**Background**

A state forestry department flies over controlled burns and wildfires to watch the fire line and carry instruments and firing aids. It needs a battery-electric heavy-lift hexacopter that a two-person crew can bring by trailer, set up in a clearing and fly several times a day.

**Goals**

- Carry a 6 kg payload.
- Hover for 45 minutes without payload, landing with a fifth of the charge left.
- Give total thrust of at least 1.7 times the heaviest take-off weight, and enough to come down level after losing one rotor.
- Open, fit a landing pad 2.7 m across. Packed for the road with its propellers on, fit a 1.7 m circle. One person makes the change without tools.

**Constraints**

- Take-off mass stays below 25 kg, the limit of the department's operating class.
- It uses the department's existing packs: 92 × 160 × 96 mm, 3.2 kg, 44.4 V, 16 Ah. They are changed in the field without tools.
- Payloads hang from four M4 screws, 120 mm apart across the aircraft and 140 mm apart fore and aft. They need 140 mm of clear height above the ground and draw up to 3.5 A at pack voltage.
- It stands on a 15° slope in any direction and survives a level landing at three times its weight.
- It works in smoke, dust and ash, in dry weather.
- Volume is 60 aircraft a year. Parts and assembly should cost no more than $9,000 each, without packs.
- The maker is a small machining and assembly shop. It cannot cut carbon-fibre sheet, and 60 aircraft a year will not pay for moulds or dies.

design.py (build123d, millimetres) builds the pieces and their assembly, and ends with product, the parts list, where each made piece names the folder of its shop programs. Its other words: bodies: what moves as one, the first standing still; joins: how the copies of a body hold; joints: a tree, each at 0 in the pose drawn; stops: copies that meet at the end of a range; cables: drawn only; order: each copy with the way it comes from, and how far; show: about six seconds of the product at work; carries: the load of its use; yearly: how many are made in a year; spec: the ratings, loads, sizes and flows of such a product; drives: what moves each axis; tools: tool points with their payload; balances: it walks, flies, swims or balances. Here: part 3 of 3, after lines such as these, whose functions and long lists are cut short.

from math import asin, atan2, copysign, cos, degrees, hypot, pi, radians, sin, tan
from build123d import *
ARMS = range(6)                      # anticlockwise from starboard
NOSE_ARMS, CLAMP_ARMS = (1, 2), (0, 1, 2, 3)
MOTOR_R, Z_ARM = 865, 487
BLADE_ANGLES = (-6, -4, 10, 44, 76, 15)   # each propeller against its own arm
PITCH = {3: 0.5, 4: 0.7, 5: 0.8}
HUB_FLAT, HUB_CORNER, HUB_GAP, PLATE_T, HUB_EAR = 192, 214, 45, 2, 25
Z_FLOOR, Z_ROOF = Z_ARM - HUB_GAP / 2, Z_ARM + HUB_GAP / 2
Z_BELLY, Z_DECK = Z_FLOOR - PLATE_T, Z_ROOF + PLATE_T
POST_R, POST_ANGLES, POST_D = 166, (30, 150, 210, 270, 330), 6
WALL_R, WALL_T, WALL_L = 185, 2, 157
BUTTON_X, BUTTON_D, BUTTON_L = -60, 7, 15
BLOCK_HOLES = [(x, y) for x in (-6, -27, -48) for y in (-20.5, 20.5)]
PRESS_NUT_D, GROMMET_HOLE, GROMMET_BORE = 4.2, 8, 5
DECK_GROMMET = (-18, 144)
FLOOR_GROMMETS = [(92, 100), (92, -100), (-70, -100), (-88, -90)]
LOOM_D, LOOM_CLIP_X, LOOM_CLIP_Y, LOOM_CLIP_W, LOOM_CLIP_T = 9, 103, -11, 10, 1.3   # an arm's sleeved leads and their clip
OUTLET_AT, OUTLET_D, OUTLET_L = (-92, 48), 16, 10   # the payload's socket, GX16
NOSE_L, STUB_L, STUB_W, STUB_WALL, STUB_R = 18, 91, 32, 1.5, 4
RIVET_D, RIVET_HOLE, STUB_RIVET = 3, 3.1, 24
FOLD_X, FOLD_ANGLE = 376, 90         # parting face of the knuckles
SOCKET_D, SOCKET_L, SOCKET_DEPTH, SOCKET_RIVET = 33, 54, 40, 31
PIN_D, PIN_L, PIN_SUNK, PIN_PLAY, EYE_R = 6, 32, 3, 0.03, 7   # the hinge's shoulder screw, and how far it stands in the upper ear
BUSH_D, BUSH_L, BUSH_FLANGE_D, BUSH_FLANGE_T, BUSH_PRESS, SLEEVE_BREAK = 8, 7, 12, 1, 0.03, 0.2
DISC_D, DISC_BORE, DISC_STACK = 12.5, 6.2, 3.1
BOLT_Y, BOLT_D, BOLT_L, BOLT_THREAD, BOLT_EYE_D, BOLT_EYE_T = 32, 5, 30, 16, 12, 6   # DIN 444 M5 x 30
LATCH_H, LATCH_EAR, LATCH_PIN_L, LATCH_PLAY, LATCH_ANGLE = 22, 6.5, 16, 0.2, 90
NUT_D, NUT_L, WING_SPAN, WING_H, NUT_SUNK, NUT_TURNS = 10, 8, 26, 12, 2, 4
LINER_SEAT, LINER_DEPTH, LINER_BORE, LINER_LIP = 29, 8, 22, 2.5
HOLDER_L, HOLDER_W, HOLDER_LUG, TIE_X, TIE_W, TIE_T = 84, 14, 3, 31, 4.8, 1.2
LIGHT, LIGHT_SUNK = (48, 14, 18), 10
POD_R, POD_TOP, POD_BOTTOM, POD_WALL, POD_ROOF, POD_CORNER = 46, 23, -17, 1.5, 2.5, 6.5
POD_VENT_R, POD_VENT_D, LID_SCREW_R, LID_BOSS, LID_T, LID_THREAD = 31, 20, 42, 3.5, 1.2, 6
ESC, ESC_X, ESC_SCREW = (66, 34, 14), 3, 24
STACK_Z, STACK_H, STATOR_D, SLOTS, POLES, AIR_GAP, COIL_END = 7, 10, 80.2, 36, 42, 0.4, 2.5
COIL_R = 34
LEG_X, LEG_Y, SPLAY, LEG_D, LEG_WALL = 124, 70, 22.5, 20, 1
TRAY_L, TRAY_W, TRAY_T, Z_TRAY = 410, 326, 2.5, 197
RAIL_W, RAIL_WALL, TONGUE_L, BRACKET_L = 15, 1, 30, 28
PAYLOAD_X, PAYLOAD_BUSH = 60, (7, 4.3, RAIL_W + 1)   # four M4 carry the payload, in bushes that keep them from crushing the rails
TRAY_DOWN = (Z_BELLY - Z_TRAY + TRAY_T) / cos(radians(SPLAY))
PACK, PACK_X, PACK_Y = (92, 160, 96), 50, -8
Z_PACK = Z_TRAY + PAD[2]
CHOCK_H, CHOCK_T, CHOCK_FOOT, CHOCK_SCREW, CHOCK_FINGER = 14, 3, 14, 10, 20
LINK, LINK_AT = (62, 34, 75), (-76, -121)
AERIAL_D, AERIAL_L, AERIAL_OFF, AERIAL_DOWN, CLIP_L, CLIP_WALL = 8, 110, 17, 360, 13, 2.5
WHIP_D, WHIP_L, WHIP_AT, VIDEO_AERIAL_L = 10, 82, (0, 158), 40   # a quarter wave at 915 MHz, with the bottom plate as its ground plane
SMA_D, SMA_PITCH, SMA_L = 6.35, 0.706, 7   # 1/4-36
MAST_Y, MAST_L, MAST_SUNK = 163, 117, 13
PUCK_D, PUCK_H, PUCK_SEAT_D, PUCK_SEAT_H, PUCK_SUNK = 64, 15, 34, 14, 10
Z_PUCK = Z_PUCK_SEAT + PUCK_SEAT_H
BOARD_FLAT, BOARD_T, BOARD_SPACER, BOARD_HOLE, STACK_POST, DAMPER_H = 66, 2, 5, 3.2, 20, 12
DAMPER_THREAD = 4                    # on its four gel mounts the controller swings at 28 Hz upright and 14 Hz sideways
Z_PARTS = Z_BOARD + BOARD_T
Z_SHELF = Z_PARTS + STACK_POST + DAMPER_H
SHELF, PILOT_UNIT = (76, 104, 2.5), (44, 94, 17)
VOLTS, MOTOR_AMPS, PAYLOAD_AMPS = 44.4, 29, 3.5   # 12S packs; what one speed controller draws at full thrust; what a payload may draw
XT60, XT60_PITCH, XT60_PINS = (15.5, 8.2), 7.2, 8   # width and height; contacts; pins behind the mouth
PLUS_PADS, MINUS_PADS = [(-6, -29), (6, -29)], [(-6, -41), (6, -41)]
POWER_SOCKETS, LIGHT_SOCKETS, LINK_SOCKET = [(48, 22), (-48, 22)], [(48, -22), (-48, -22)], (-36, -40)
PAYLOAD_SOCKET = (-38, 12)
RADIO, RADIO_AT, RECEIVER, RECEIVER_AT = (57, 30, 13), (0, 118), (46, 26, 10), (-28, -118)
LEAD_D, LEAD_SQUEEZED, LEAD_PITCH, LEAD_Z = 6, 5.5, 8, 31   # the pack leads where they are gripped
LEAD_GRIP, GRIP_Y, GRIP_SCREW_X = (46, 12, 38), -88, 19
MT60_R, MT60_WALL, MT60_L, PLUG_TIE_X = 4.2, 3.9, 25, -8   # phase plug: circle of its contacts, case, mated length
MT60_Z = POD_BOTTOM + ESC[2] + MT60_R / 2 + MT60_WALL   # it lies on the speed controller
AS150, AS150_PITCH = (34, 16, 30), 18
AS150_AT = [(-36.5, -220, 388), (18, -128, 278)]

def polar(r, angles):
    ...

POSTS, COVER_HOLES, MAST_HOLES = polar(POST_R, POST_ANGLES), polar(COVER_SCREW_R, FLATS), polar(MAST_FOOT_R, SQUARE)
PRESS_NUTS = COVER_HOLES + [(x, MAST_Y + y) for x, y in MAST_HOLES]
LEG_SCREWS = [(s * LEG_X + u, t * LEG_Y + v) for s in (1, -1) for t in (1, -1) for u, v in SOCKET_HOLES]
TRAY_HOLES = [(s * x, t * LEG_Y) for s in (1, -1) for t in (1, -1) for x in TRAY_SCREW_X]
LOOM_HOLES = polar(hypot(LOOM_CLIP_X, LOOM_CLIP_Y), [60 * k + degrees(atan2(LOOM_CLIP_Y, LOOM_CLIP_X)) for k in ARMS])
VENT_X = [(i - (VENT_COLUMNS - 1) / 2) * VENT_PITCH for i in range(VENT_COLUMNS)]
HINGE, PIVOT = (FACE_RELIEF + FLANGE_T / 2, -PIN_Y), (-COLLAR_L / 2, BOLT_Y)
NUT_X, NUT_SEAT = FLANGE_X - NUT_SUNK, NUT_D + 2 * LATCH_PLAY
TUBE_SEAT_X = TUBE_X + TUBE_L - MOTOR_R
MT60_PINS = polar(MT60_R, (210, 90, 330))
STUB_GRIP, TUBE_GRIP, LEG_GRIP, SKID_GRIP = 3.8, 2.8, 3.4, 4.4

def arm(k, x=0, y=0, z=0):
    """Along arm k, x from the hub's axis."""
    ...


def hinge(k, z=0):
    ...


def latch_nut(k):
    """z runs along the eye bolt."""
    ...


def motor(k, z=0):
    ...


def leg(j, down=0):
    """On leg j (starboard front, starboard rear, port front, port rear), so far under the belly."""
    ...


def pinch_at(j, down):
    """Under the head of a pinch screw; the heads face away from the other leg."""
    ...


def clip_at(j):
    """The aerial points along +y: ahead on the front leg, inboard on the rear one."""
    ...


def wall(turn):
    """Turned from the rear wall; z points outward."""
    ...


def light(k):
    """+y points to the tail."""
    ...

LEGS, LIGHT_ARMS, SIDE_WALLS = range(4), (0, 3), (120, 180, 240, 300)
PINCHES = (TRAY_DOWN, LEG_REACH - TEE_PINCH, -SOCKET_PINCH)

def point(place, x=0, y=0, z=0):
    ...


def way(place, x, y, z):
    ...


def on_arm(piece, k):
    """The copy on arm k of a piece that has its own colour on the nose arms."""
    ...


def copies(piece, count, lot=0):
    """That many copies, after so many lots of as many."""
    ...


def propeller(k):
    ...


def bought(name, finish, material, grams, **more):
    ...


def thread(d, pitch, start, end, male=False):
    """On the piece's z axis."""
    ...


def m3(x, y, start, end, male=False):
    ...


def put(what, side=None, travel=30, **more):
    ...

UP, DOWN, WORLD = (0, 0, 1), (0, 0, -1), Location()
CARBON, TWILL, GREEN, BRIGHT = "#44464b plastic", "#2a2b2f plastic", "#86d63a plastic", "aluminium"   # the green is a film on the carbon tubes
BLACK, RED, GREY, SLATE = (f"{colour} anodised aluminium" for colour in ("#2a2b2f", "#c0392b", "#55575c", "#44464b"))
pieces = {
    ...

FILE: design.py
    "Port light": bought("LED navigation light, red, 5 V 1.5 W", "#ff4a2a plastic", "PC", 12),
    "Battery pack": bought("semi-solid lithium polymer pack 12S 44.4 V 16 Ah 10 C, with fuse, protection board and thermistor", "#2b2d2e plastic", "PVC", 3200),
    "Strap": bought("hook-and-loop battery strap 20 x 750 with buckle", "#30343a plastic", "fabric", 16),
    "Cable tie": bought("cable tie 4.8 x 200", "black plastic", "PA6", 1.3),
    "Plug tie": bought("cable tie 4.8 x 200", "black plastic", "PA6", 1.3),
    "Loom clip": bought(f"nylon P-clip {LOOM_D} x {LOOM_CLIP_W}", "black plastic", "PA6", 0.8),
    "Arm socket": bought("XT60PW-F board socket, 60 A peak", "#e6b422 plastic", "PA6", 4),
    "Arm plug": bought("XT60H-M cable plug, 60 A peak", "#e6b422 plastic", "PA6", 4),
    "Motor fuse": bought("glass-fibre cartridge fuse 10 x 38 with solder tabs, 40 A, breaks 10 kA at 60 V DC", "white plastic", "FR4", 8),
    "Pack socket": bought("AS150U-F anti-spark socket, 150 A peak", "#e6b422 plastic", "PA6", 16),
    "Pack plug": bought("AS150U-M cable plug, 150 A peak", "#e6b422 plastic", "PA6", 16),
    "Phase socket": bought("MT60-F three-pole cable socket, 60 A peak", "#e6b422 plastic", "PA6", 4),
    "Phase plug": bought("MT60-M three-pole cable plug, 60 A peak", "#e6b422 plastic", "PA6", 4),
    "Arming button": bought("arming push button with LED, M7 x 0.75, 5 V", "light grey plastic", "PA6", 2, threads=[thread(BUTTON_D, 0.75, 0, -BUTTON_L, True)]),
    "Button nut": bought("panel nut M7 x 0.75", "zinc steel", "steel", 0.5, threads=[thread(BUTTON_D, 0.75, 0, 2)]),
    "Grommet": bought(f"rubber grommet {GROMMET_BORE} x {GROMMET_HOLE} x {PLATE_T}", "black rubber", "rubber EPDM", 0.3),
    "Lead grommet": bought("grommet strip for 2 mm panels, 80 long", "black rubber", "rubber EPDM", 1),
    "Skid plug": bought("ribbed tube end plug 20 x 1", "black plastic", "LDPE", 2),
    "Damper": bought(f"silicone gel mount 8 x {DAMPER_H}, M3 male and female, 0.8 N/mm along its axis and 0.2 across", "grey rubber", "silicone", 1.5, threads=[m3(0, 0, 0, -6, True), m3(0, 0, DAMPER_H, DAMPER_H - DAMPER_THREAD)]),
    "Hub standoff": bought(f"aluminium standoff M3 x {HUB_GAP}", BLACK, "aluminium", 3, threads=[m3(0, 0, 0, 9), m3(0, 0, HUB_GAP, HUB_GAP - 9)]),
    "Board standoff": bought(f"nylon standoff M3 x {STACK_POST}", "black plastic", "PA6", 0.7, threads=[m3(0, 0, 0, 9), m3(0, 0, STACK_POST, STACK_POST - 9)]),
    "Board spacer": bought("nylon spacer 3.2 x 6 x 5", "black plastic", "PA6", 0.2),
    "Payload bush": bought("aluminium spacer {1} x {0} x {2}".format(*PAYLOAD_BUSH), BRIGHT, "aluminium", 1),
    "Press nut": {"bought": "CLINCH M3"},
    "Clip nut": {"bought": "CLINCH M3"},
    **{name: {"bought": f"RIVET {RIVET_D}x{grip}"} for name, grip in   # all are blind rivets
       {"Stub rivet": STUB_GRIP, "Tube rivet": TUBE_GRIP, "Pod rivet": TUBE_GRIP, "Leg rivet": LEG_GRIP, "Skid rivet": SKID_GRIP}.items()},
    "Mast set screw": {"bought": "ISO4026 M3x5"},
    "Stop nut": {"bought": "ISO10511 M3"},
    "Clamp nut": {"bought": "ISO10511 M3"},
    "Grip nut": {"bought": "ISO10511 M3"},
    "Pinch nut": {"bought": "ISO10511 M4"},
    "Hinge pin": bought(f"ground shoulder screw {PIN_D} x {PIN_L}, M5 x {PIN_D}, hardened stainless", "stainless steel", "stainless steel 420", 10,
                        threads=[thread(5, PITCH[5], -PIN_L, -PIN_L - PIN_D, True)]),
    "Latch pin": bought(f"ground shoulder screw {BOLT_D} x {LATCH_PIN_L}, M4 x {BOLT_D}, hardened stainless", "stainless steel", "stainless steel 420", 5,
                        threads=[thread(4, PITCH[4], -LATCH_PIN_L, -LATCH_PIN_L - BOLT_D, True)]),
    "Hinge bush": bought(f"flanged bronze bush {PIN_D} x {BUSH_D} x {BUSH_L}, flange {BUSH_FLANGE_D} x {BUSH_FLANGE_T}", "bronze", "phosphor bronze", 1.9),
    "Hinge spring": bought(f"four disc springs DIN 2093 A {DISC_D} in series, 4 free, 670 N at {DISC_STACK}", "stainless steel", "stainless spring steel 301", 2),
    "Latch bolt": bought(f"eye bolt DIN 444 M{BOLT_D} x {BOLT_L}, blackened stainless", "blackened steel", "stainless steel 304", 8,
                         threads=[{"male": True, "d": BOLT_D, "pitch": PITCH[BOLT_D], "from": [BOLT_L - BOLT_THREAD, 0, 0], "to": [BOLT_L, 0, 0]}]),
    "Latch nut": bought(f"wing nut M{BOLT_D} with nylon locking insert, black zinc", "blackened steel", "steel", 5, threads=[thread(BOLT_D, PITCH[BOLT_D], 0, NUT_L)]),
    **{name: {"bought": size, "finish": "blackened steel"} for size, names in {
        "ISO4762 M3x8": ("Top screw", "Bottom screw", "Cover screw", "Clip screw"), "ISO4762 M3x16": ("Board screw",), "ISO4762 M3x20": ("Clamp screw",), "ISO4762 M3x45": ("Grip screw",),
        "ISO4762 M4x10": ("Motor screw", "Leg screw"), "ISO4762 M4x20": ("Pinch screw",), "ISO7380 M3x12": ("Tray screw", "Stop screw"), "ISO7380 M3x16": ("Propeller screw",),
        "ISO7380 M3x6": ("Damper screw", "Controller screw", "Lid screw", "Heat sink screw"), "ISO7380 M5x10": ("Shaft screw",)}.items() for name in names},
    "Mast screw": {"bought": "ISO4762 M3x8", "finish": "stainless steel"},
    "Puck screw": {"bought": "ISO7380 M3x6", "finish": "stainless steel"},
    "Sleeve screw": {"bought": "ISO4762 M3x10", "finish": "stainless steel"},
}

NUT_OPEN = 360 * NUT_TURNS
WING_TIP = (NUT_X - PIVOT[0] + NUT_TURNS * PITCH[BOLT_D] + WING_H, WING_SPAN / 2)

LATCH_BACK = round(180 + degrees(asin((BOLT_Y - STUB_W / 2) / hypot(*WING_TIP)) - atan2(WING_TIP[1], WING_TIP[0])), 1)   # a wing lies on the knuckle's side

bodies, joints, stops, drives = {"frame": ["Bottom plate-1"]}, [], [], []
joins = [["Mast-1", "Puck seat-1", "glue"], ["Mast-1", "Mast foot-1", "glue"],
         ["Telemetry radio-1", "Bottom plate-1", "glue"], ["Receiver-1", "Bottom plate-1", "glue"], ["Video link-1", "Tray-1", "glue"],   # foam tape
         *[[nut, "Top plate-1", "press"] for nut in copies("Press nut", len(PRESS_NUTS))],
         *[[nut, "Bottom plate-1", "press"] for nut in copies("Clip nut", len(LOOM_HOLES))],
         *[[pad, "Tray-1", "glue"] for pad in copies("Pack pad", 4)],
         *[[bush, f"Tray rail-{i + 1}", "glue"] for i in (0, 1) for bush in copies("Payload bush", 2, i)],
         *[[strap, other, "tie"] for strap in copies("Strap", 2) for other in (*copies("Battery pack", 2), "Tray-1")]]
for i, (k, name) in enumerate(zip(LIGHT_ARMS, ("Starboard light-1", "Port light-1"))):
    joins += [[name, f"Light holder-{i + 1}", "glue"], [f"Pack plug-{i + 1}", f"Pack socket-{i + 1}", "press"],
              [f"Aerial clip-{i + 1}", f"Leg-{i + 1}", "glue"], [f"Aerial-{i + 1}", f"Aerial clip-{i + 1}", "glue"],
              *[[band, other, "tie"] for band in copies("Cable tie", 2, i) for other in (f"Light holder-{i + 1}", on_arm("Stub tube", k))]]
for j in LEGS:
    n, runner = j + 1, f"Skid-{j // 2 + 1}"
    joins += [*[[f"{fitting}-{n}", f"Leg-{n}", "clamp"] for fitting in ("Leg socket", "Skid tee", "Tray bracket")],
              [f"Skid tee-{n}", runner, "glue"], [f"Skid sleeve-{n}", runner, "press"], [f"Skid plug-{n}", runner, "press"]]
for k in ARMS:
    n, ahead = k + 1, (k - 1) % 6
    knuckle, fork, pipe = (on_arm(piece, k) for piece in ("Inner knuckle", "Outer knuckle", "Arm tube"))
    bolt, nut, liners = f"Latch bolt-{n}", f"Latch nut-{n}", copies("Duct liner", 2, k)
    clamp = [f"Clamp cap-{n}", f"Clamp cradle-{n}", *copies("Clamp screw", 2, k), *copies("Clamp nut", 2, k)] if k in CLAMP_ARMS else []
    bodies[f"arm {n}"] = [fork, pipe, liners[1], *(f"{piece}-{n}" for piece in ("Hinge pin", "Hinge sleeve", "Hinge spring", "Tube rivet", "Motor pod", "Pod rivet", "Pod lid", "Speed controller",
                                                                                "Phase socket", "Phase plug", "Plug tie", "Motor base", "Stator", "Outer spacer", "Bearing spring")),
                          *copies("Sleeve screw", 4, k), *copies("Lid screw", 4, k), *copies("Heat sink screw", 2, k), *copies("Motor screw", 4, k), *copies("Bearing outer ring", 2, k), *clamp]
    bodies[f"rotor {n}"] = [*(f"{piece}-{n}" for piece in ("Motor bell", "Magnet ring", "Motor shaft", "Inner spacer", "Shaft retainer", "Shaft screw", "Propeller plate")),
                            propeller(k), *copies("Propeller screw", 4, k), *copies("Bearing inner ring", 2, k)]
    bodies[f"bolt {n}"], bodies[f"nut {n}"] = [bolt], [nut]
    joins += [[on_arm("Stub tube", k), on_arm("Root block", k), "glue"], [on_arm("Stub tube", k), knuckle, "glue"], [pipe, fork, "glue"],
              *[[bush, knuckle, "press"] for bush in copies("Hinge bush", 2, k)], [liners[0], knuckle, "glue"], [liners[1], fork, "glue"],
              *[[f"Plug tie-{n}", f"{piece}-{n}", "tie"] for piece in ("Phase socket", "Speed controller", "Pod lid")],
              [f"Motor pod-{n}", pipe, "clamp"], *[[half, pipe, "clamp"] for half in clamp[:2]],
              [f"Stator-{n}", f"Motor base-{n}", "glue"], [f"Magnet ring-{n}", f"Motor bell-{n}", "glue"], [f"Motor shaft-{n}", f"Motor bell-{n}", "press"],
              *[[race, f"Motor base-{n}", "glue"] for race in copies("Bearing outer ring", 2, k)], [f"Phase plug-{n}", f"Phase socket-{n}", "press"],
              # Thread locker that undoes with a key, here and on every other screw in a metal thread
              [f"Shaft screw-{n}", f"Motor shaft-{n}", "glue"], *[[screw, f"Motor bell-{n}", "glue"] for screw in copies("Propeller screw", 4, k)],
              *[[screw, f"Motor base-{n}", "glue"] for screw in copies("Motor screw", 4, k)],
              [f"Motor fuse-{n}", "Distribution board-1", "solder"], [f"Arm socket-{n}", "Distribution board-1", "solder"], [f"Arm plug-{n}", f"Arm socket-{n}", "press"]]
    spin = [1 if i % 2 else -1 for i in ARMS]       # positive is the way each propeller lifts
    across = {f"rotor {i + 1}": spin[i] * (90 - BLADE_ANGLES[i]) for i in (k, ahead)}
    joints += [{"name": f"latch {n}", "type": "hinge", "on": "frame", "moves": f"bolt {n}", "at": point(arm(k, FOLD_X), *PIVOT), "axis": UP, "range": [0, LATCH_BACK],
                "after": {f"nut {n}": NUT_OPEN}, "holds_by": [nut, fork]},
               {"name": f"nut {n}", "type": "screw", "on": f"bolt {n}", "moves": f"nut {n}", "at": point(latch_nut(k)), "axis": way(latch_nut(k), *UP), "pitch": PITCH[BOLT_D], "range": [0, NUT_OPEN]},
               {"name": f"fold {n}", "type": "hinge", "on": "frame", "moves": f"arm {n}", "at": point(hinge(k)), "axis": DOWN, "range": [0, FOLD_ANGLE],
                "after": {f"nut {n}": NUT_OPEN, f"latch {n}": LATCH_ANGLE, **across}, "holds_by": [nut, fork]},
               {"name": f"rotor {n}", "type": "hinge", "on": f"arm {n}", "moves": f"rotor {n}", "at": point(motor(k)), "axis": [0, 0, spin[k]]}]
    stops += [{"joint": f"fold {n}", "at": at, "between": [fork, knuckle]} for at in (0, FOLD_ANGLE)]
    stops += [{"joint": f"latch {n}", "at": 0, "between": [bolt, fork]}, {"joint": f"latch {n}", "at": LATCH_BACK, "between": [nut, knuckle]},
              {"joint": f"nut {n}", "at": 0, "between": [nut, fork]}]
    # 100 rpm/V is 0.095 N m per A in the windings: 15 A rated, 31 A peak. A hover with full payload takes 1.3 N m at 2900 rpm.
    drives.append({"joint": f"rotor {n}", "by": [f"Stator-{n}", f"Magnet ring-{n}"], "rated": 1.4, "peak": 3, "speed": 3900 * 6, "brake": False})


def cable(d, colour, *runs):
    """Each run: a body, a place, and points (x, y, z, dx, dy, dz) in that place."""
    return {"d": d, "finish": f"{colour} rubber", "through": [[body, point(place, *p[:3]), way(place, *p[3:])] for body, place, points in runs for p in points]}


def loom(k, y=0, z=0):
    """From the clip in the hub through block, stub, knuckles and arm tube to the end of the speed controller. The surplus winds itself along the
    tube's wall and gives 60 mm: the fold takes 30, and the pod's lid, when it is taken off, the rest."""
    r, pitch, floor, start = 9, 80, Z_FLOOR - Z_ARM + LOOM_CLIP_T + LOOM_D / 2, FOLD_X + SOCKET_L
    coil = [(start + (i + 1) * pitch / 4, y + r * cos(a), z + r * sin(a), pitch / (2 * pi * r), -sin(a), cos(a)) for i in range(1, 16) for a in [i * pi / 2]]
    return [("frame", arm(k), [*[(LOOM_CLIP_X + side * LOOM_CLIP_W / 2, y, floor + z, 1, 0, 0) for side in (-1, 1)], (HUB_CORNER - 25, y, z, 1, 0, 0), (FOLD_X - LINER_DEPTH, y, z, 1, 0, 0)]),
            (f"arm {k + 1}", arm(k), [(FOLD_X + LINER_DEPTH, y, z, 1, 0, 0), (start, y, z, 1, 0, 0), *coil, (MOTOR_R + TUBE_SEAT_X, y, z - 3, 1, 0, 0),
                                      (MOTOR_R + ESC_X - ESC[0] / 2, y, POD_BOTTOM + ESC[2] / 2 + z + 1, 1, 0, 0)])]


def spiral(start, end, first, last):
    """Wound round a leg between two depths and two angles."""
    steps, r = round(abs(last - first) / 90), LEG_D / 2 + 1.6
    fall = (end - start) / radians(last - first) / r
    return [(r * cos(a), r * sin(a), -start - (end - start) * i / steps, -sin(a), cos(a), -fall) for i in range(steps + 1) for a in [radians(first + (last - first) * i / steps)]]


# Supply rails
#   44.4 V (50.4 V full), 39 A in a hover, 61 A with full payload, 179 A peak: two fused 12S packs in parallel, AS150U plugs and 8 AWG leads to the
#       distribution board. Pulling the two plugs is the only full isolation.
#   5 V A, 2.5 A: fuse F2, regulator U1, socket J8, to the flight controller's first power input (1.7 A with all that it feeds), with the voltage and
#       current signals; fuse F4 and socket J10 to the starboard light (0.3 A).
#   5 V B, 2.5 A: fuse F3, regulator U2, socket J9, to its second power input; fuse F5 and socket J11 to the port light.
#   44.4 V, 1 A: fuse F1, socket J12 to the video link.
#   44.4 V, 3.5 A: fuse F6, socket J13 to the payload socket.
# Drives and inputs
#   Motors 1 to 6, 31 A peak: three phase leads and an MT60 plug from a 60 A speed controller in the pod, which takes a 14 AWG pair from XT60
#       sockets J2 to J7, behind 40 A fuses F7 to F12, and a twisted signal pair from the flight controller's outputs 1 to 6, all in one braided sleeve. Rotor position is read from
#       back-EMF: no encoders, no brakes. The motor's leads lie once round the pod, so that their plug is mated outside it.
#   Satellite puck (CAN), telemetry radio and receiver (serial) are fed by the flight controller. The receiver has an aerial on each starboard leg,
#       the telemetry radio one under the nose, and the video link one under the tray.
#   The payload socket also takes a trigger and a serial line from the flight controller, and passes the payload camera's signal to the video link.
#   The arming button, on the controller's safety input, and the transmitter's kill switch block all six motor signals.
# The thin cables have two to six cores and end in latching plugs, which are left out
cables = []
Z_PORTS, PORT_X, PORT_Y = Z_SHELF + SHELF[2] + 9, PILOT_UNIT[0] / 2, PILOT_UNIT[1] / 2
for k in ARMS:
    plug_z = Z_PARTS + XT60[1] / 2 - Z_ARM
    cables.append(cable(LOOM_D, "black", *loom(k)))    # the braided sleeve
    for side, colour in ((1, "red"), (-1, "black")):
        cables.append(cable(3.5, colour, ("frame", arm(k), [(BOARD_FLAT + 20, side * XT60_PITCH / 2, plug_z, 1, 0, 0)]), *loom(k, side * 1.8, -0.8)))
    side, y = copysign(1, cos(radians(60 * k))), 16 * sin(radians(60 * k))
    cables.append(cable(2, "white", ("frame", WORLD, [(side * PORT_X, y, Z_PORTS, side, 0, 0)]), ("frame", arm(k), [(76, 0, 12, 1, 0, -1.2)]), *loom(k, 0, 1.8)))
    for (x, y), (u, v) in zip(polar(COIL_R, (-360 / SLOTS, 0, 360 / SLOTS)), MT60_PINS):
        slack = [(a, b, MT60_Z + 7, b, -a, 0) for a, b in polar(POD_VENT_R + 0.75 * u, range(-50, -320, -65))]
        for points in ([(-MT60_L / 2 - 14, u, POD_BOTTOM + ESC[2], 1, 0, 1), (-MT60_L / 2, u, MT60_Z + v, 1, 0, 0)],
                       [(MT60_L / 2, u, MT60_Z + v, 1, 0, 0), *slack, (POD_VENT_R + 2, 0.7 * y, POD_TOP - POD_ROOF, *UP), (x, y, POD_TOP + STACK_Z - COIL_END, *UP)]):
            cables.append(cable(2.5, "black", (f"arm {k + 1}", arm(k, MOTOR_R), points)))
for i, (x, y, z) in enumerate(AS150_AT):
    side = 2 * i - 1
    for pole, pads, colour in ((1, PLUS_PADS, "red"), (-1, MINUS_PADS, "black")):
        pin, high, groove = x + pole * AS150_PITCH / 2, Z_ARM + 3.2 * pole, side * LEAD_PITCH * (1 - pole / 2)
        cables.append(cable(LEAD_D, colour, ("frame", WORLD, [(*pads[i], Z_PARTS, *UP), (groove, pads[i][1] - 28, Z_FLOOR + LEAD_Z, 0, -1, 0),
                                                              (groove, GRIP_Y - LEAD_GRIP[1], Z_FLOOR + LEAD_Z, 0, -1, 0), (side * 7.5, -POST_R + 10, high, 0, -1, 0),
                                                              (side * 7.5, -WALL_R - 4, high, 0, -1, 0), (side * 11, -WALL_R - 33 - 3.2 * pole, Z_ARM - 29, 0.25 * side, 0, -1), (pin, y, z + AS150[2], *DOWN)])))
        entry = (side * 20 + pole * AS150_PITCH / 2, PACK_Y - PACK[1] / 2, (Z_PACK + PACK[2] - 12, Z_PACK + 20)[i])
        cables.append(cable(LEAD_D, colour, ("frame", WORLD, [(pin, y, z - AS150[2] + 6, *DOWN), (*entry, 0, 1, 0)])))
for (x, y), side in zip(POWER_SOCKETS, (1, -1)):
    cables.append(cable(3, "red", ("frame", WORLD, [(x, y, Z_PARTS, *UP), (x, y, Z_SHELF - 4, *UP), (side * (PORT_X + 8), y, Z_PORTS + 3, -side, 0, 0), (side * PORT_X, y, Z_PORTS + 3, -side, 0, 0)])))
for (x, y), k, side in zip(LIGHT_SOCKETS, LIGHT_ARMS, (1, -1)):
    lens = STUB_W / 2 + HOLDER_W + 2.6
    cables.append(cable(1.6, "black", ("frame", WORLD, [(x, y, Z_PARTS, *UP), (x + side * 16, y - 4, Z_ARM, side, -0.2, 0)]),
                        ("frame", wall(60 * side), [(side * VENT_X[-1], 0, -8, 0, 0, 1), (side * VENT_X[-1], 0, 8, 0, 0, 1)]),
                        ("frame", light(k), [(side * (HOLDER_L / 2 + 4), lens + 2, 0, -side, -0.2, 0), (side * LIGHT[0] / 2, lens, 0, -side, 0, 0)])))
for dx, colour in ((-1.4, "black"), (0, "red"), (1.4, "white")):
    cables += [cable(1.3, colour, ("frame", WORLD, [(8 + dx, RADIO_AT[1] - RADIO[1] / 2, Z_FLOOR + 7, 0, -1, 0), (8 + dx, 80, Z_ARM + 8, 0, -0.4, 1), (8 + dx, PORT_Y, Z_PORTS, 0, -1, 0)])),
               cable(1.3, colour, ("frame", WORLD, [(RECEIVER_AT[0] + dx, RECEIVER_AT[1] + RECEIVER[1] / 2, Z_FLOOR + 6, 0, 1, 0), (RECEIVER_AT[0] + dx, -82, Z_ARM + 8, 0, 0.4, 1), (dx - 14, -PORT_Y, Z_PORTS, 0, 1, 0)]))]
(x, y), (x1, y1), Z_OUTLET = *FLOOR_GROMMETS[2:], Z_BELLY + OUTLET_L
cables += [
    cable(3, "black", ("frame", WORLD, [(-PUCK_SEAT_D / 2 - 4, MAST_Y - 6, Z_PUCK, *DOWN), (-5, MAST_Y - 3, Z_PUCK - 55, *DOWN), (*DECK_GROMMET, Z_DECK + 6, *DOWN), (*DECK_GROMMET, Z_ROOF - 4, *DOWN),
                                        (-16, DECK_GROMMET[1] - 18, Z_ROOF - 18, 0, -1, 0), (-12, 85, Z_SHELF - 2, 0, -1, 0.6), (-12, PORT_Y, Z_PORTS, 0, -1, 0)])),
    cable(2, "black", ("frame", wall(60), [(BUTTON_X, 0, WALL_T - BUTTON_L, 0, 0, -1), (BUTTON_X + 22, 4, -50, 0.6, 0, -1)]), ("frame", WORLD, [(45, -75, Z_SHELF, -0.6, 0.4, 0.5), (14, -PORT_Y, Z_PORTS, 0, 1, 0)])),
    cable(3, "black", ("frame", WORLD, [(*LINK_SOCKET, Z_PARTS, *UP), (-50, -64, Z_ARM + 4, -0.7, -0.7, 0), (x, y, Z_FLOOR + 5, *DOWN), (x, y, Z_BELLY - 6, *DOWN), (*LINK_AT, Z_TRAY + LINK[2], *DOWN)])),
    cable(3, "red", ("frame", WORLD, [(*PAYLOAD_SOCKET, Z_PARTS, *UP), (-62, 14, Z_ARM + 12, -0.7, 0.7, 0), (OUTLET_AT[0] + 3, OUTLET_AT[1], Z_OUTLET, *DOWN)])),
    cable(2, "white", ("frame", WORLD, [(-PORT_X, 34, Z_PORTS, -1, 0, 0), (-70, 46, Z_ARM + 18, -1, 0.2, -0.6), (OUTLET_AT[0] - 1, OUTLET_AT[1] + 3, Z_OUTLET, *DOWN)])),
    cable(3, "black", ("frame", WORLD, [(OUTLET_AT[0] - 2, OUTLET_AT[1] - 3, Z_OUTLET, *UP), (-98, 15, Z_ARM + 10, 0, -1, 0), (-92, -60, Z_ARM + 10, 0, -1, 0), (x1, y1, Z_FLOOR + 5, *DOWN),
                                        (x1, y1, Z_BELLY - 6, *DOWN), (LINK_AT[0] - 15, LINK_AT[1], Z_TRAY + LINK[2], *DOWN)])),
    cable(2, "grey", ("frame", WORLD, [(RADIO_AT[0] + RADIO[0] / 2, RADIO_AT[1], Z_FLOOR + 6, 1, 0, 0), (40, 135, Z_FLOOR + 14, 0, 1, 0.4), (14, 156, Z_FLOOR + 22, -1, 0.2, 0), (*WHIP_AT, Z_BELLY + SMA_L, *DOWN)])),
]
for j, end in zip(LEGS, (1, -1)):
    x, y = FLOOR_GROMMETS[j]
    inside = [(60, -100, Z_ARM + 12, 1, 0.6, 0), (122, 0, Z_ARM + 14, 0, 1, 0), (102, 76, Z_ARM + 6, -0.4, 1, -0.4)] if end > 0 else [(x - 24, y - 8, Z_ARM + 2, 1, 0.3, 0)]
    cables.append(cable(2, "grey", ("frame", WORLD, [(RECEIVER_AT[0] + RECEIVER[0] / 2, RECEIVER_AT[1] + 5 * end, Z_FLOOR + 6, 1, 0, 0), *inside, (x, y, Z_FLOOR + 4, *DOWN), (x, y, Z_BELLY - 6, *DOWN)]),
                        ("frame", leg(j), [*spiral(90, TRAY_DOWN - 50, 180 - 90 * end, 990), (-4, -21, -TRAY_DOWN, *DOWN)]),
                        ("frame", clip_at(j), [(-AERIAL_OFF, -LEG_D / 2 - 14, 14, *DOWN), (-AERIAL_OFF, -LEG_D / 2, 0, 0, 1, 0)])))


def skid_frame(i):
    """One skid with its two legs."""
    steps = [put(f"Skid-{i + 1}")]
    for j in (2 * i, 2 * i + 1):
        n, end, along = j + 1, (0, 1 - 2 * (j % 2), 0), way(leg(j), *UP)
        steps += [put(f"Skid tee-{n}", end, 260), put(f"Skid rivet-{n}", way(leg(j), *DOWN), 10), put(f"Skid sleeve-{n}", end, 200), put(f"Skid plug-{n}", end, 15), put(f"Leg-{n}", along, 40), *pinched(j, 1)]
        if i == 0:
            steps += [put(f"Aerial clip-{n}", along, 370), put(f"Aerial-{n}", way(clip_at(j), 0, 1, 0), 25)]
    return {"group": f"skid frame {i + 1}", "steps": steps}


def pinched(j, lot):
    n, head = 4 * lot + j + 1, pinch_at(j, PINCHES[lot])
    return [put(f"Pinch screw-{n}", way(head, *UP), 25), put(f"Pinch nut-{n}", way(head, *DOWN), 12)]


def arm_root(k):
    n, out, bushes = k + 1, way(arm(k), 1, 0, 0), copies("Hinge bush", 2, k)
    return [{"group": f"knuckle {n}", "steps": [put(on_arm("Inner knuckle", k)), put(bushes[0], UP, 15), put(bushes[1], DOWN, 15), put(f"Duct liner-{2 * k + 1}", out, 25),
                                                put(f"Latch bolt-{n}", way(arm(k), 0, 1, 0), 15), put(f"Latch pin-{n}", UP, 25)]},
            {"group": f"root {n}", "steps": [put(on_arm("Root block", k)), put(on_arm("Stub tube", k), out, 40), put(f"@knuckle {n}", out, 40), put(copies("Stub rivet", 2, k), DOWN, 10)]}]


def outer_arm(k):
    n, out = k + 1, way(arm(k), 1, 0, 0)
    races = [[f"Bearing outer ring-{2 * k + i}", f"Bearing inner ring-{2 * k + i}"] for i in (1, 2)]
    return [{"group": f"bell {n}", "steps": [put(f"Motor bell-{n}"), put(f"Motor shaft-{n}", UP, 40), put(f"Magnet ring-{n}", DOWN, 25)]},
            {"group": f"motor {n}", "steps": [put(f"Motor base-{n}"), put(f"Stator-{n}", UP, 20), put(races[1], DOWN, 25), put(f"Outer spacer-{n}", DOWN, 20), put(f"Bearing spring-{n}", DOWN, 15),
                                              put(f"Inner spacer-{n}", DOWN, 20), put(races[0], DOWN, 10), put(f"@bell {n}", UP, 30), put(f"Shaft retainer-{n}", DOWN, 10), put(f"Shaft screw-{n}", DOWN, 15)]},
            {"group": f"lid {n}", "steps": [put(f"Pod lid-{n}"), put(f"Speed controller-{n}", UP, 10), put(copies("Heat sink screw", 2, k), DOWN, 10),
                                            put(f"Phase socket-{n}", UP, 10), put(f"Plug tie-{n}", in_place="tied"), put(f"Phase plug-{n}", out, 10)]},
            {"group": f"outer arm {n}", "steps": [put(on_arm("Outer knuckle", k)), put(f"Duct liner-{2 * k + 2}", way(arm(k), -1, 0, 0), 15), put(on_arm("Arm tube", k), out, 50), put(f"Tube rivet-{n}", UP, 10),
                                                  put(f"Motor pod-{n}", out, 55), put(f"Pod rivet-{n}", DOWN, 10), put(copies("Sleeve screw", 4, k), UP, 20),
                                                  put(f"@motor {n}", UP, 15), put(copies("Motor screw", 4, k), DOWN, 55), put(f"@lid {n}", DOWN, 35), put(copies("Lid screw", 4, k), DOWN, 10)]}]


HUB_SCREWS = len(ARMS) * len(BLOCK_HOLES) + len(POSTS)
order = [put(copies("Tray rail", 2)), put(copies("Payload bush", 4), (0, 1, 0), 20), put(copies("Tray bracket", 2), (1, 0, 0), 40), put(copies("Tray bracket", 2, 1), (-1, 0, 0), 40),
         put("Tray-1", UP, 40), put(copies("Tray screw", len(TRAY_HOLES)), UP, 15),
         put(copies("Pack pad", 4), UP, 10), put(copies("Pack stop", 2), UP, 20), put(copies("Stop screw", 4), UP, 15), put(copies("Stop nut", 4), DOWN, 10)]
for i in (0, 1):
    order += [skid_frame(i), put(f"@skid frame {i + 1}", way(leg(2 * i), *DOWN), 300)]
for j in LEGS:
    order += [put(f"Leg rivet-{j + 1}", way(leg(j), 0, 1, 0), 10), *pinched(j, 0), put(f"Leg socket-{j + 1}", way(leg(j), *UP), 40), *pinched(j, 2)]
order += [{"group": "floor", "steps": [put("Bottom plate-1"), put(copies("Clip nut", len(LOOM_HOLES)), DOWN, 10), put(copies("Grommet", 1 + len(FLOOR_GROMMETS))[1:], UP, 10),
                                       put(["Telemetry aerial-1", "Payload socket-1"], DOWN, 15), put(["Aerial nut-1", "Socket nut-1"], UP, 15),
                                       put(copies("Hub standoff", len(POSTS)), UP), put(copies("Bottom screw", HUB_SCREWS)[-len(POSTS):], DOWN, 12)]},
          put("@floor", UP), put(copies("Leg screw", len(LEG_SCREWS)), UP, 15),
          {"group": "board", "steps": [put("Distribution board-1"), put(copies("Motor fuse", 6), UP, 15), put(copies("Arm socket", 6), UP, 15)]},
          put(copies("Board spacer", 4), UP, 10), put("@board", UP), put(copies("Board standoff", 4), UP), put(copies("Board screw", 4), DOWN, 20), put(copies("Damper", 4), UP, 10),
          {"group": "controller", "steps": [put("Controller plate-1"), put("Flight controller-1", UP, 10), put(copies("Controller screw", 4), DOWN, 10)]},
          put("@controller", UP), put(copies("Damper screw", 4), UP, 10), put(["Telemetry radio-1", "Receiver-1"], UP),
          put("Lead saddle-1", UP, 45), put("Lead cap-1", UP, 15), put(copies("Grip screw", 2), DOWN, 50), put(copies("Grip nut", 2), UP, 10)]
for k in ARMS:
    order += [*arm_root(k), put(f"@root {k + 1}", UP, 50), put(copies("Bottom screw", len(BLOCK_HOLES), k), DOWN, 12)]
order += [{"group": "button", "steps": [put("Button wall-1"), put("Arming button-1", way(wall(60), *UP), 20), put("Button nut-1", way(wall(60), *DOWN), 20)]},
          put("@button", UP, 55), put([*copies("Side wall", 4), "Rear wall-1"], UP, 55), put("Lead grommet-1", (0, -1, 0), 10),
          {"group": "deck", "steps": [put("Top plate-1"), put(copies("Press nut", len(PRESS_NUTS)), DOWN, 10), put("Grommet-1", UP, 10)]},
          put("@deck", UP, 50), put(copies("Top screw", HUB_SCREWS), UP, 12)]
# The arms go on once the hub is a closed box; their plugs and clips are reached through the hatch
for k in ARMS:
    n, out = k + 1, way(arm(k), 1, 0, 0)
    order += [*outer_arm(k), put(f"@outer arm {n}", out, 30), put(f"Hinge sleeve-{n}", DOWN, 15), put(f"Hinge spring-{n}", DOWN, 10), put(f"Hinge pin-{n}", DOWN, 45), put(f"Latch nut-{n}", out, 20),
              put(f"Arm plug-{n}", path=[[round(9 * v, 3) for v in out], [0, 0, 60]]), put(f"Loom clip-{n}", path=[[0, 0, 20], [round(-20 * v, 3) for v in out], [0, 0, 40]]), put(f"Clip screw-{n}", UP, 50)]
order += [put("Mast foot-1", UP), put(copies("Mast screw", 4), UP, 12), put("Mast-1", UP), put("Mast set screw-1", (1, 0, 0), 10),
          put("Cover-1", UP, 40), put(copies("Cover screw", 6), UP, 12),
          {"group": "puck", "steps": [put("Puck seat-1"), put("Satellite puck-1", UP, 10), put(copies("Puck screw", 2), DOWN, 15)]}, put("@puck", UP, 15),
          put(copies("Light holder", 2), UP, 40), put(["Starboard light-1", "Port light-1"], (0, -1, 0), 15), put(copies("Cable tie", 4), in_place="tied"),
          put(copies("Clamp cradle", 4), DOWN), put(copies("Clamp cap", 4), UP), put(copies("Clamp screw", 8), UP, 25), put(copies("Clamp nut", 8), DOWN, 10),
          put([propeller(k) for k in ARMS], UP, 20), put(copies("Propeller plate", 6), UP, 10), put(copies("Propeller screw", 24), UP, 25),
          put(copies("Battery pack", 2), path=[[0, 0, CHOCK_H], [0, 260, 0]]), put(copies("Strap", 2), in_place="tied"), put("Video link-1", (0, -1, 0), 70), put("Video aerial-1", DOWN, 15),
          put(copies("Pack plug", 2), (0, -1, 0), 30), put(copies("Pack socket", 2), DOWN, 15)]


def each(joint, value):
    return {f"{joint} {k + 1}": value(k) if callable(value) else value for k in ARMS}


def along_arm(k):
    return -spin[k] * BLADE_ANGLES[k]


product = {
    "name": "Forestry hexacopter",
    "yearly": 60,
    "pieces": pieces, "bodies": bodies, "joins": joins, "joints": joints, "stops": stops, "drives": drives,
    "cables": cables, "order": order,
    "balances": True,
    "tools": [{"on": "Tray rail-1", "at": [0, 0, Z_TRAY - TRAY_T - RAIL_W / 2], "payload_kg": 6}],   # midway between the two rails
    "carries": [{"on": copies("Tray rail", 2), "newtons": 115}],   # the payload at full thrust
    "show": [{"move": {**each("nut", NUT_OPEN), **each("rotor", along_arm)}, "seconds": 0.5}, {"move": each("latch", LATCH_ANGLE), "seconds": 0.3},
             {"move": each("fold", FOLD_ANGLE), "seconds": 1}, {"move": each("fold", 0), "seconds": 1}, {"move": each("latch", 0), "seconds": 0.3}, {"move": each("nut", 0), "seconds": 0.4},
             {"light": True, "seconds": 0.2}, {"move": each("rotor", 360), "seconds": 1}, {"move": each("rotor", 2520), "seconds": 2, "steady": True}],
    "spec": {"grams": 17300,
             "volts": VOLTS, "watts": 1740, "run_hours": 0.65,   # hovering without payload
             "loads": [{"on": "Motor base-1", "newtons": 72, "way": UP}]},   # full thrust, the same on all six arms
}
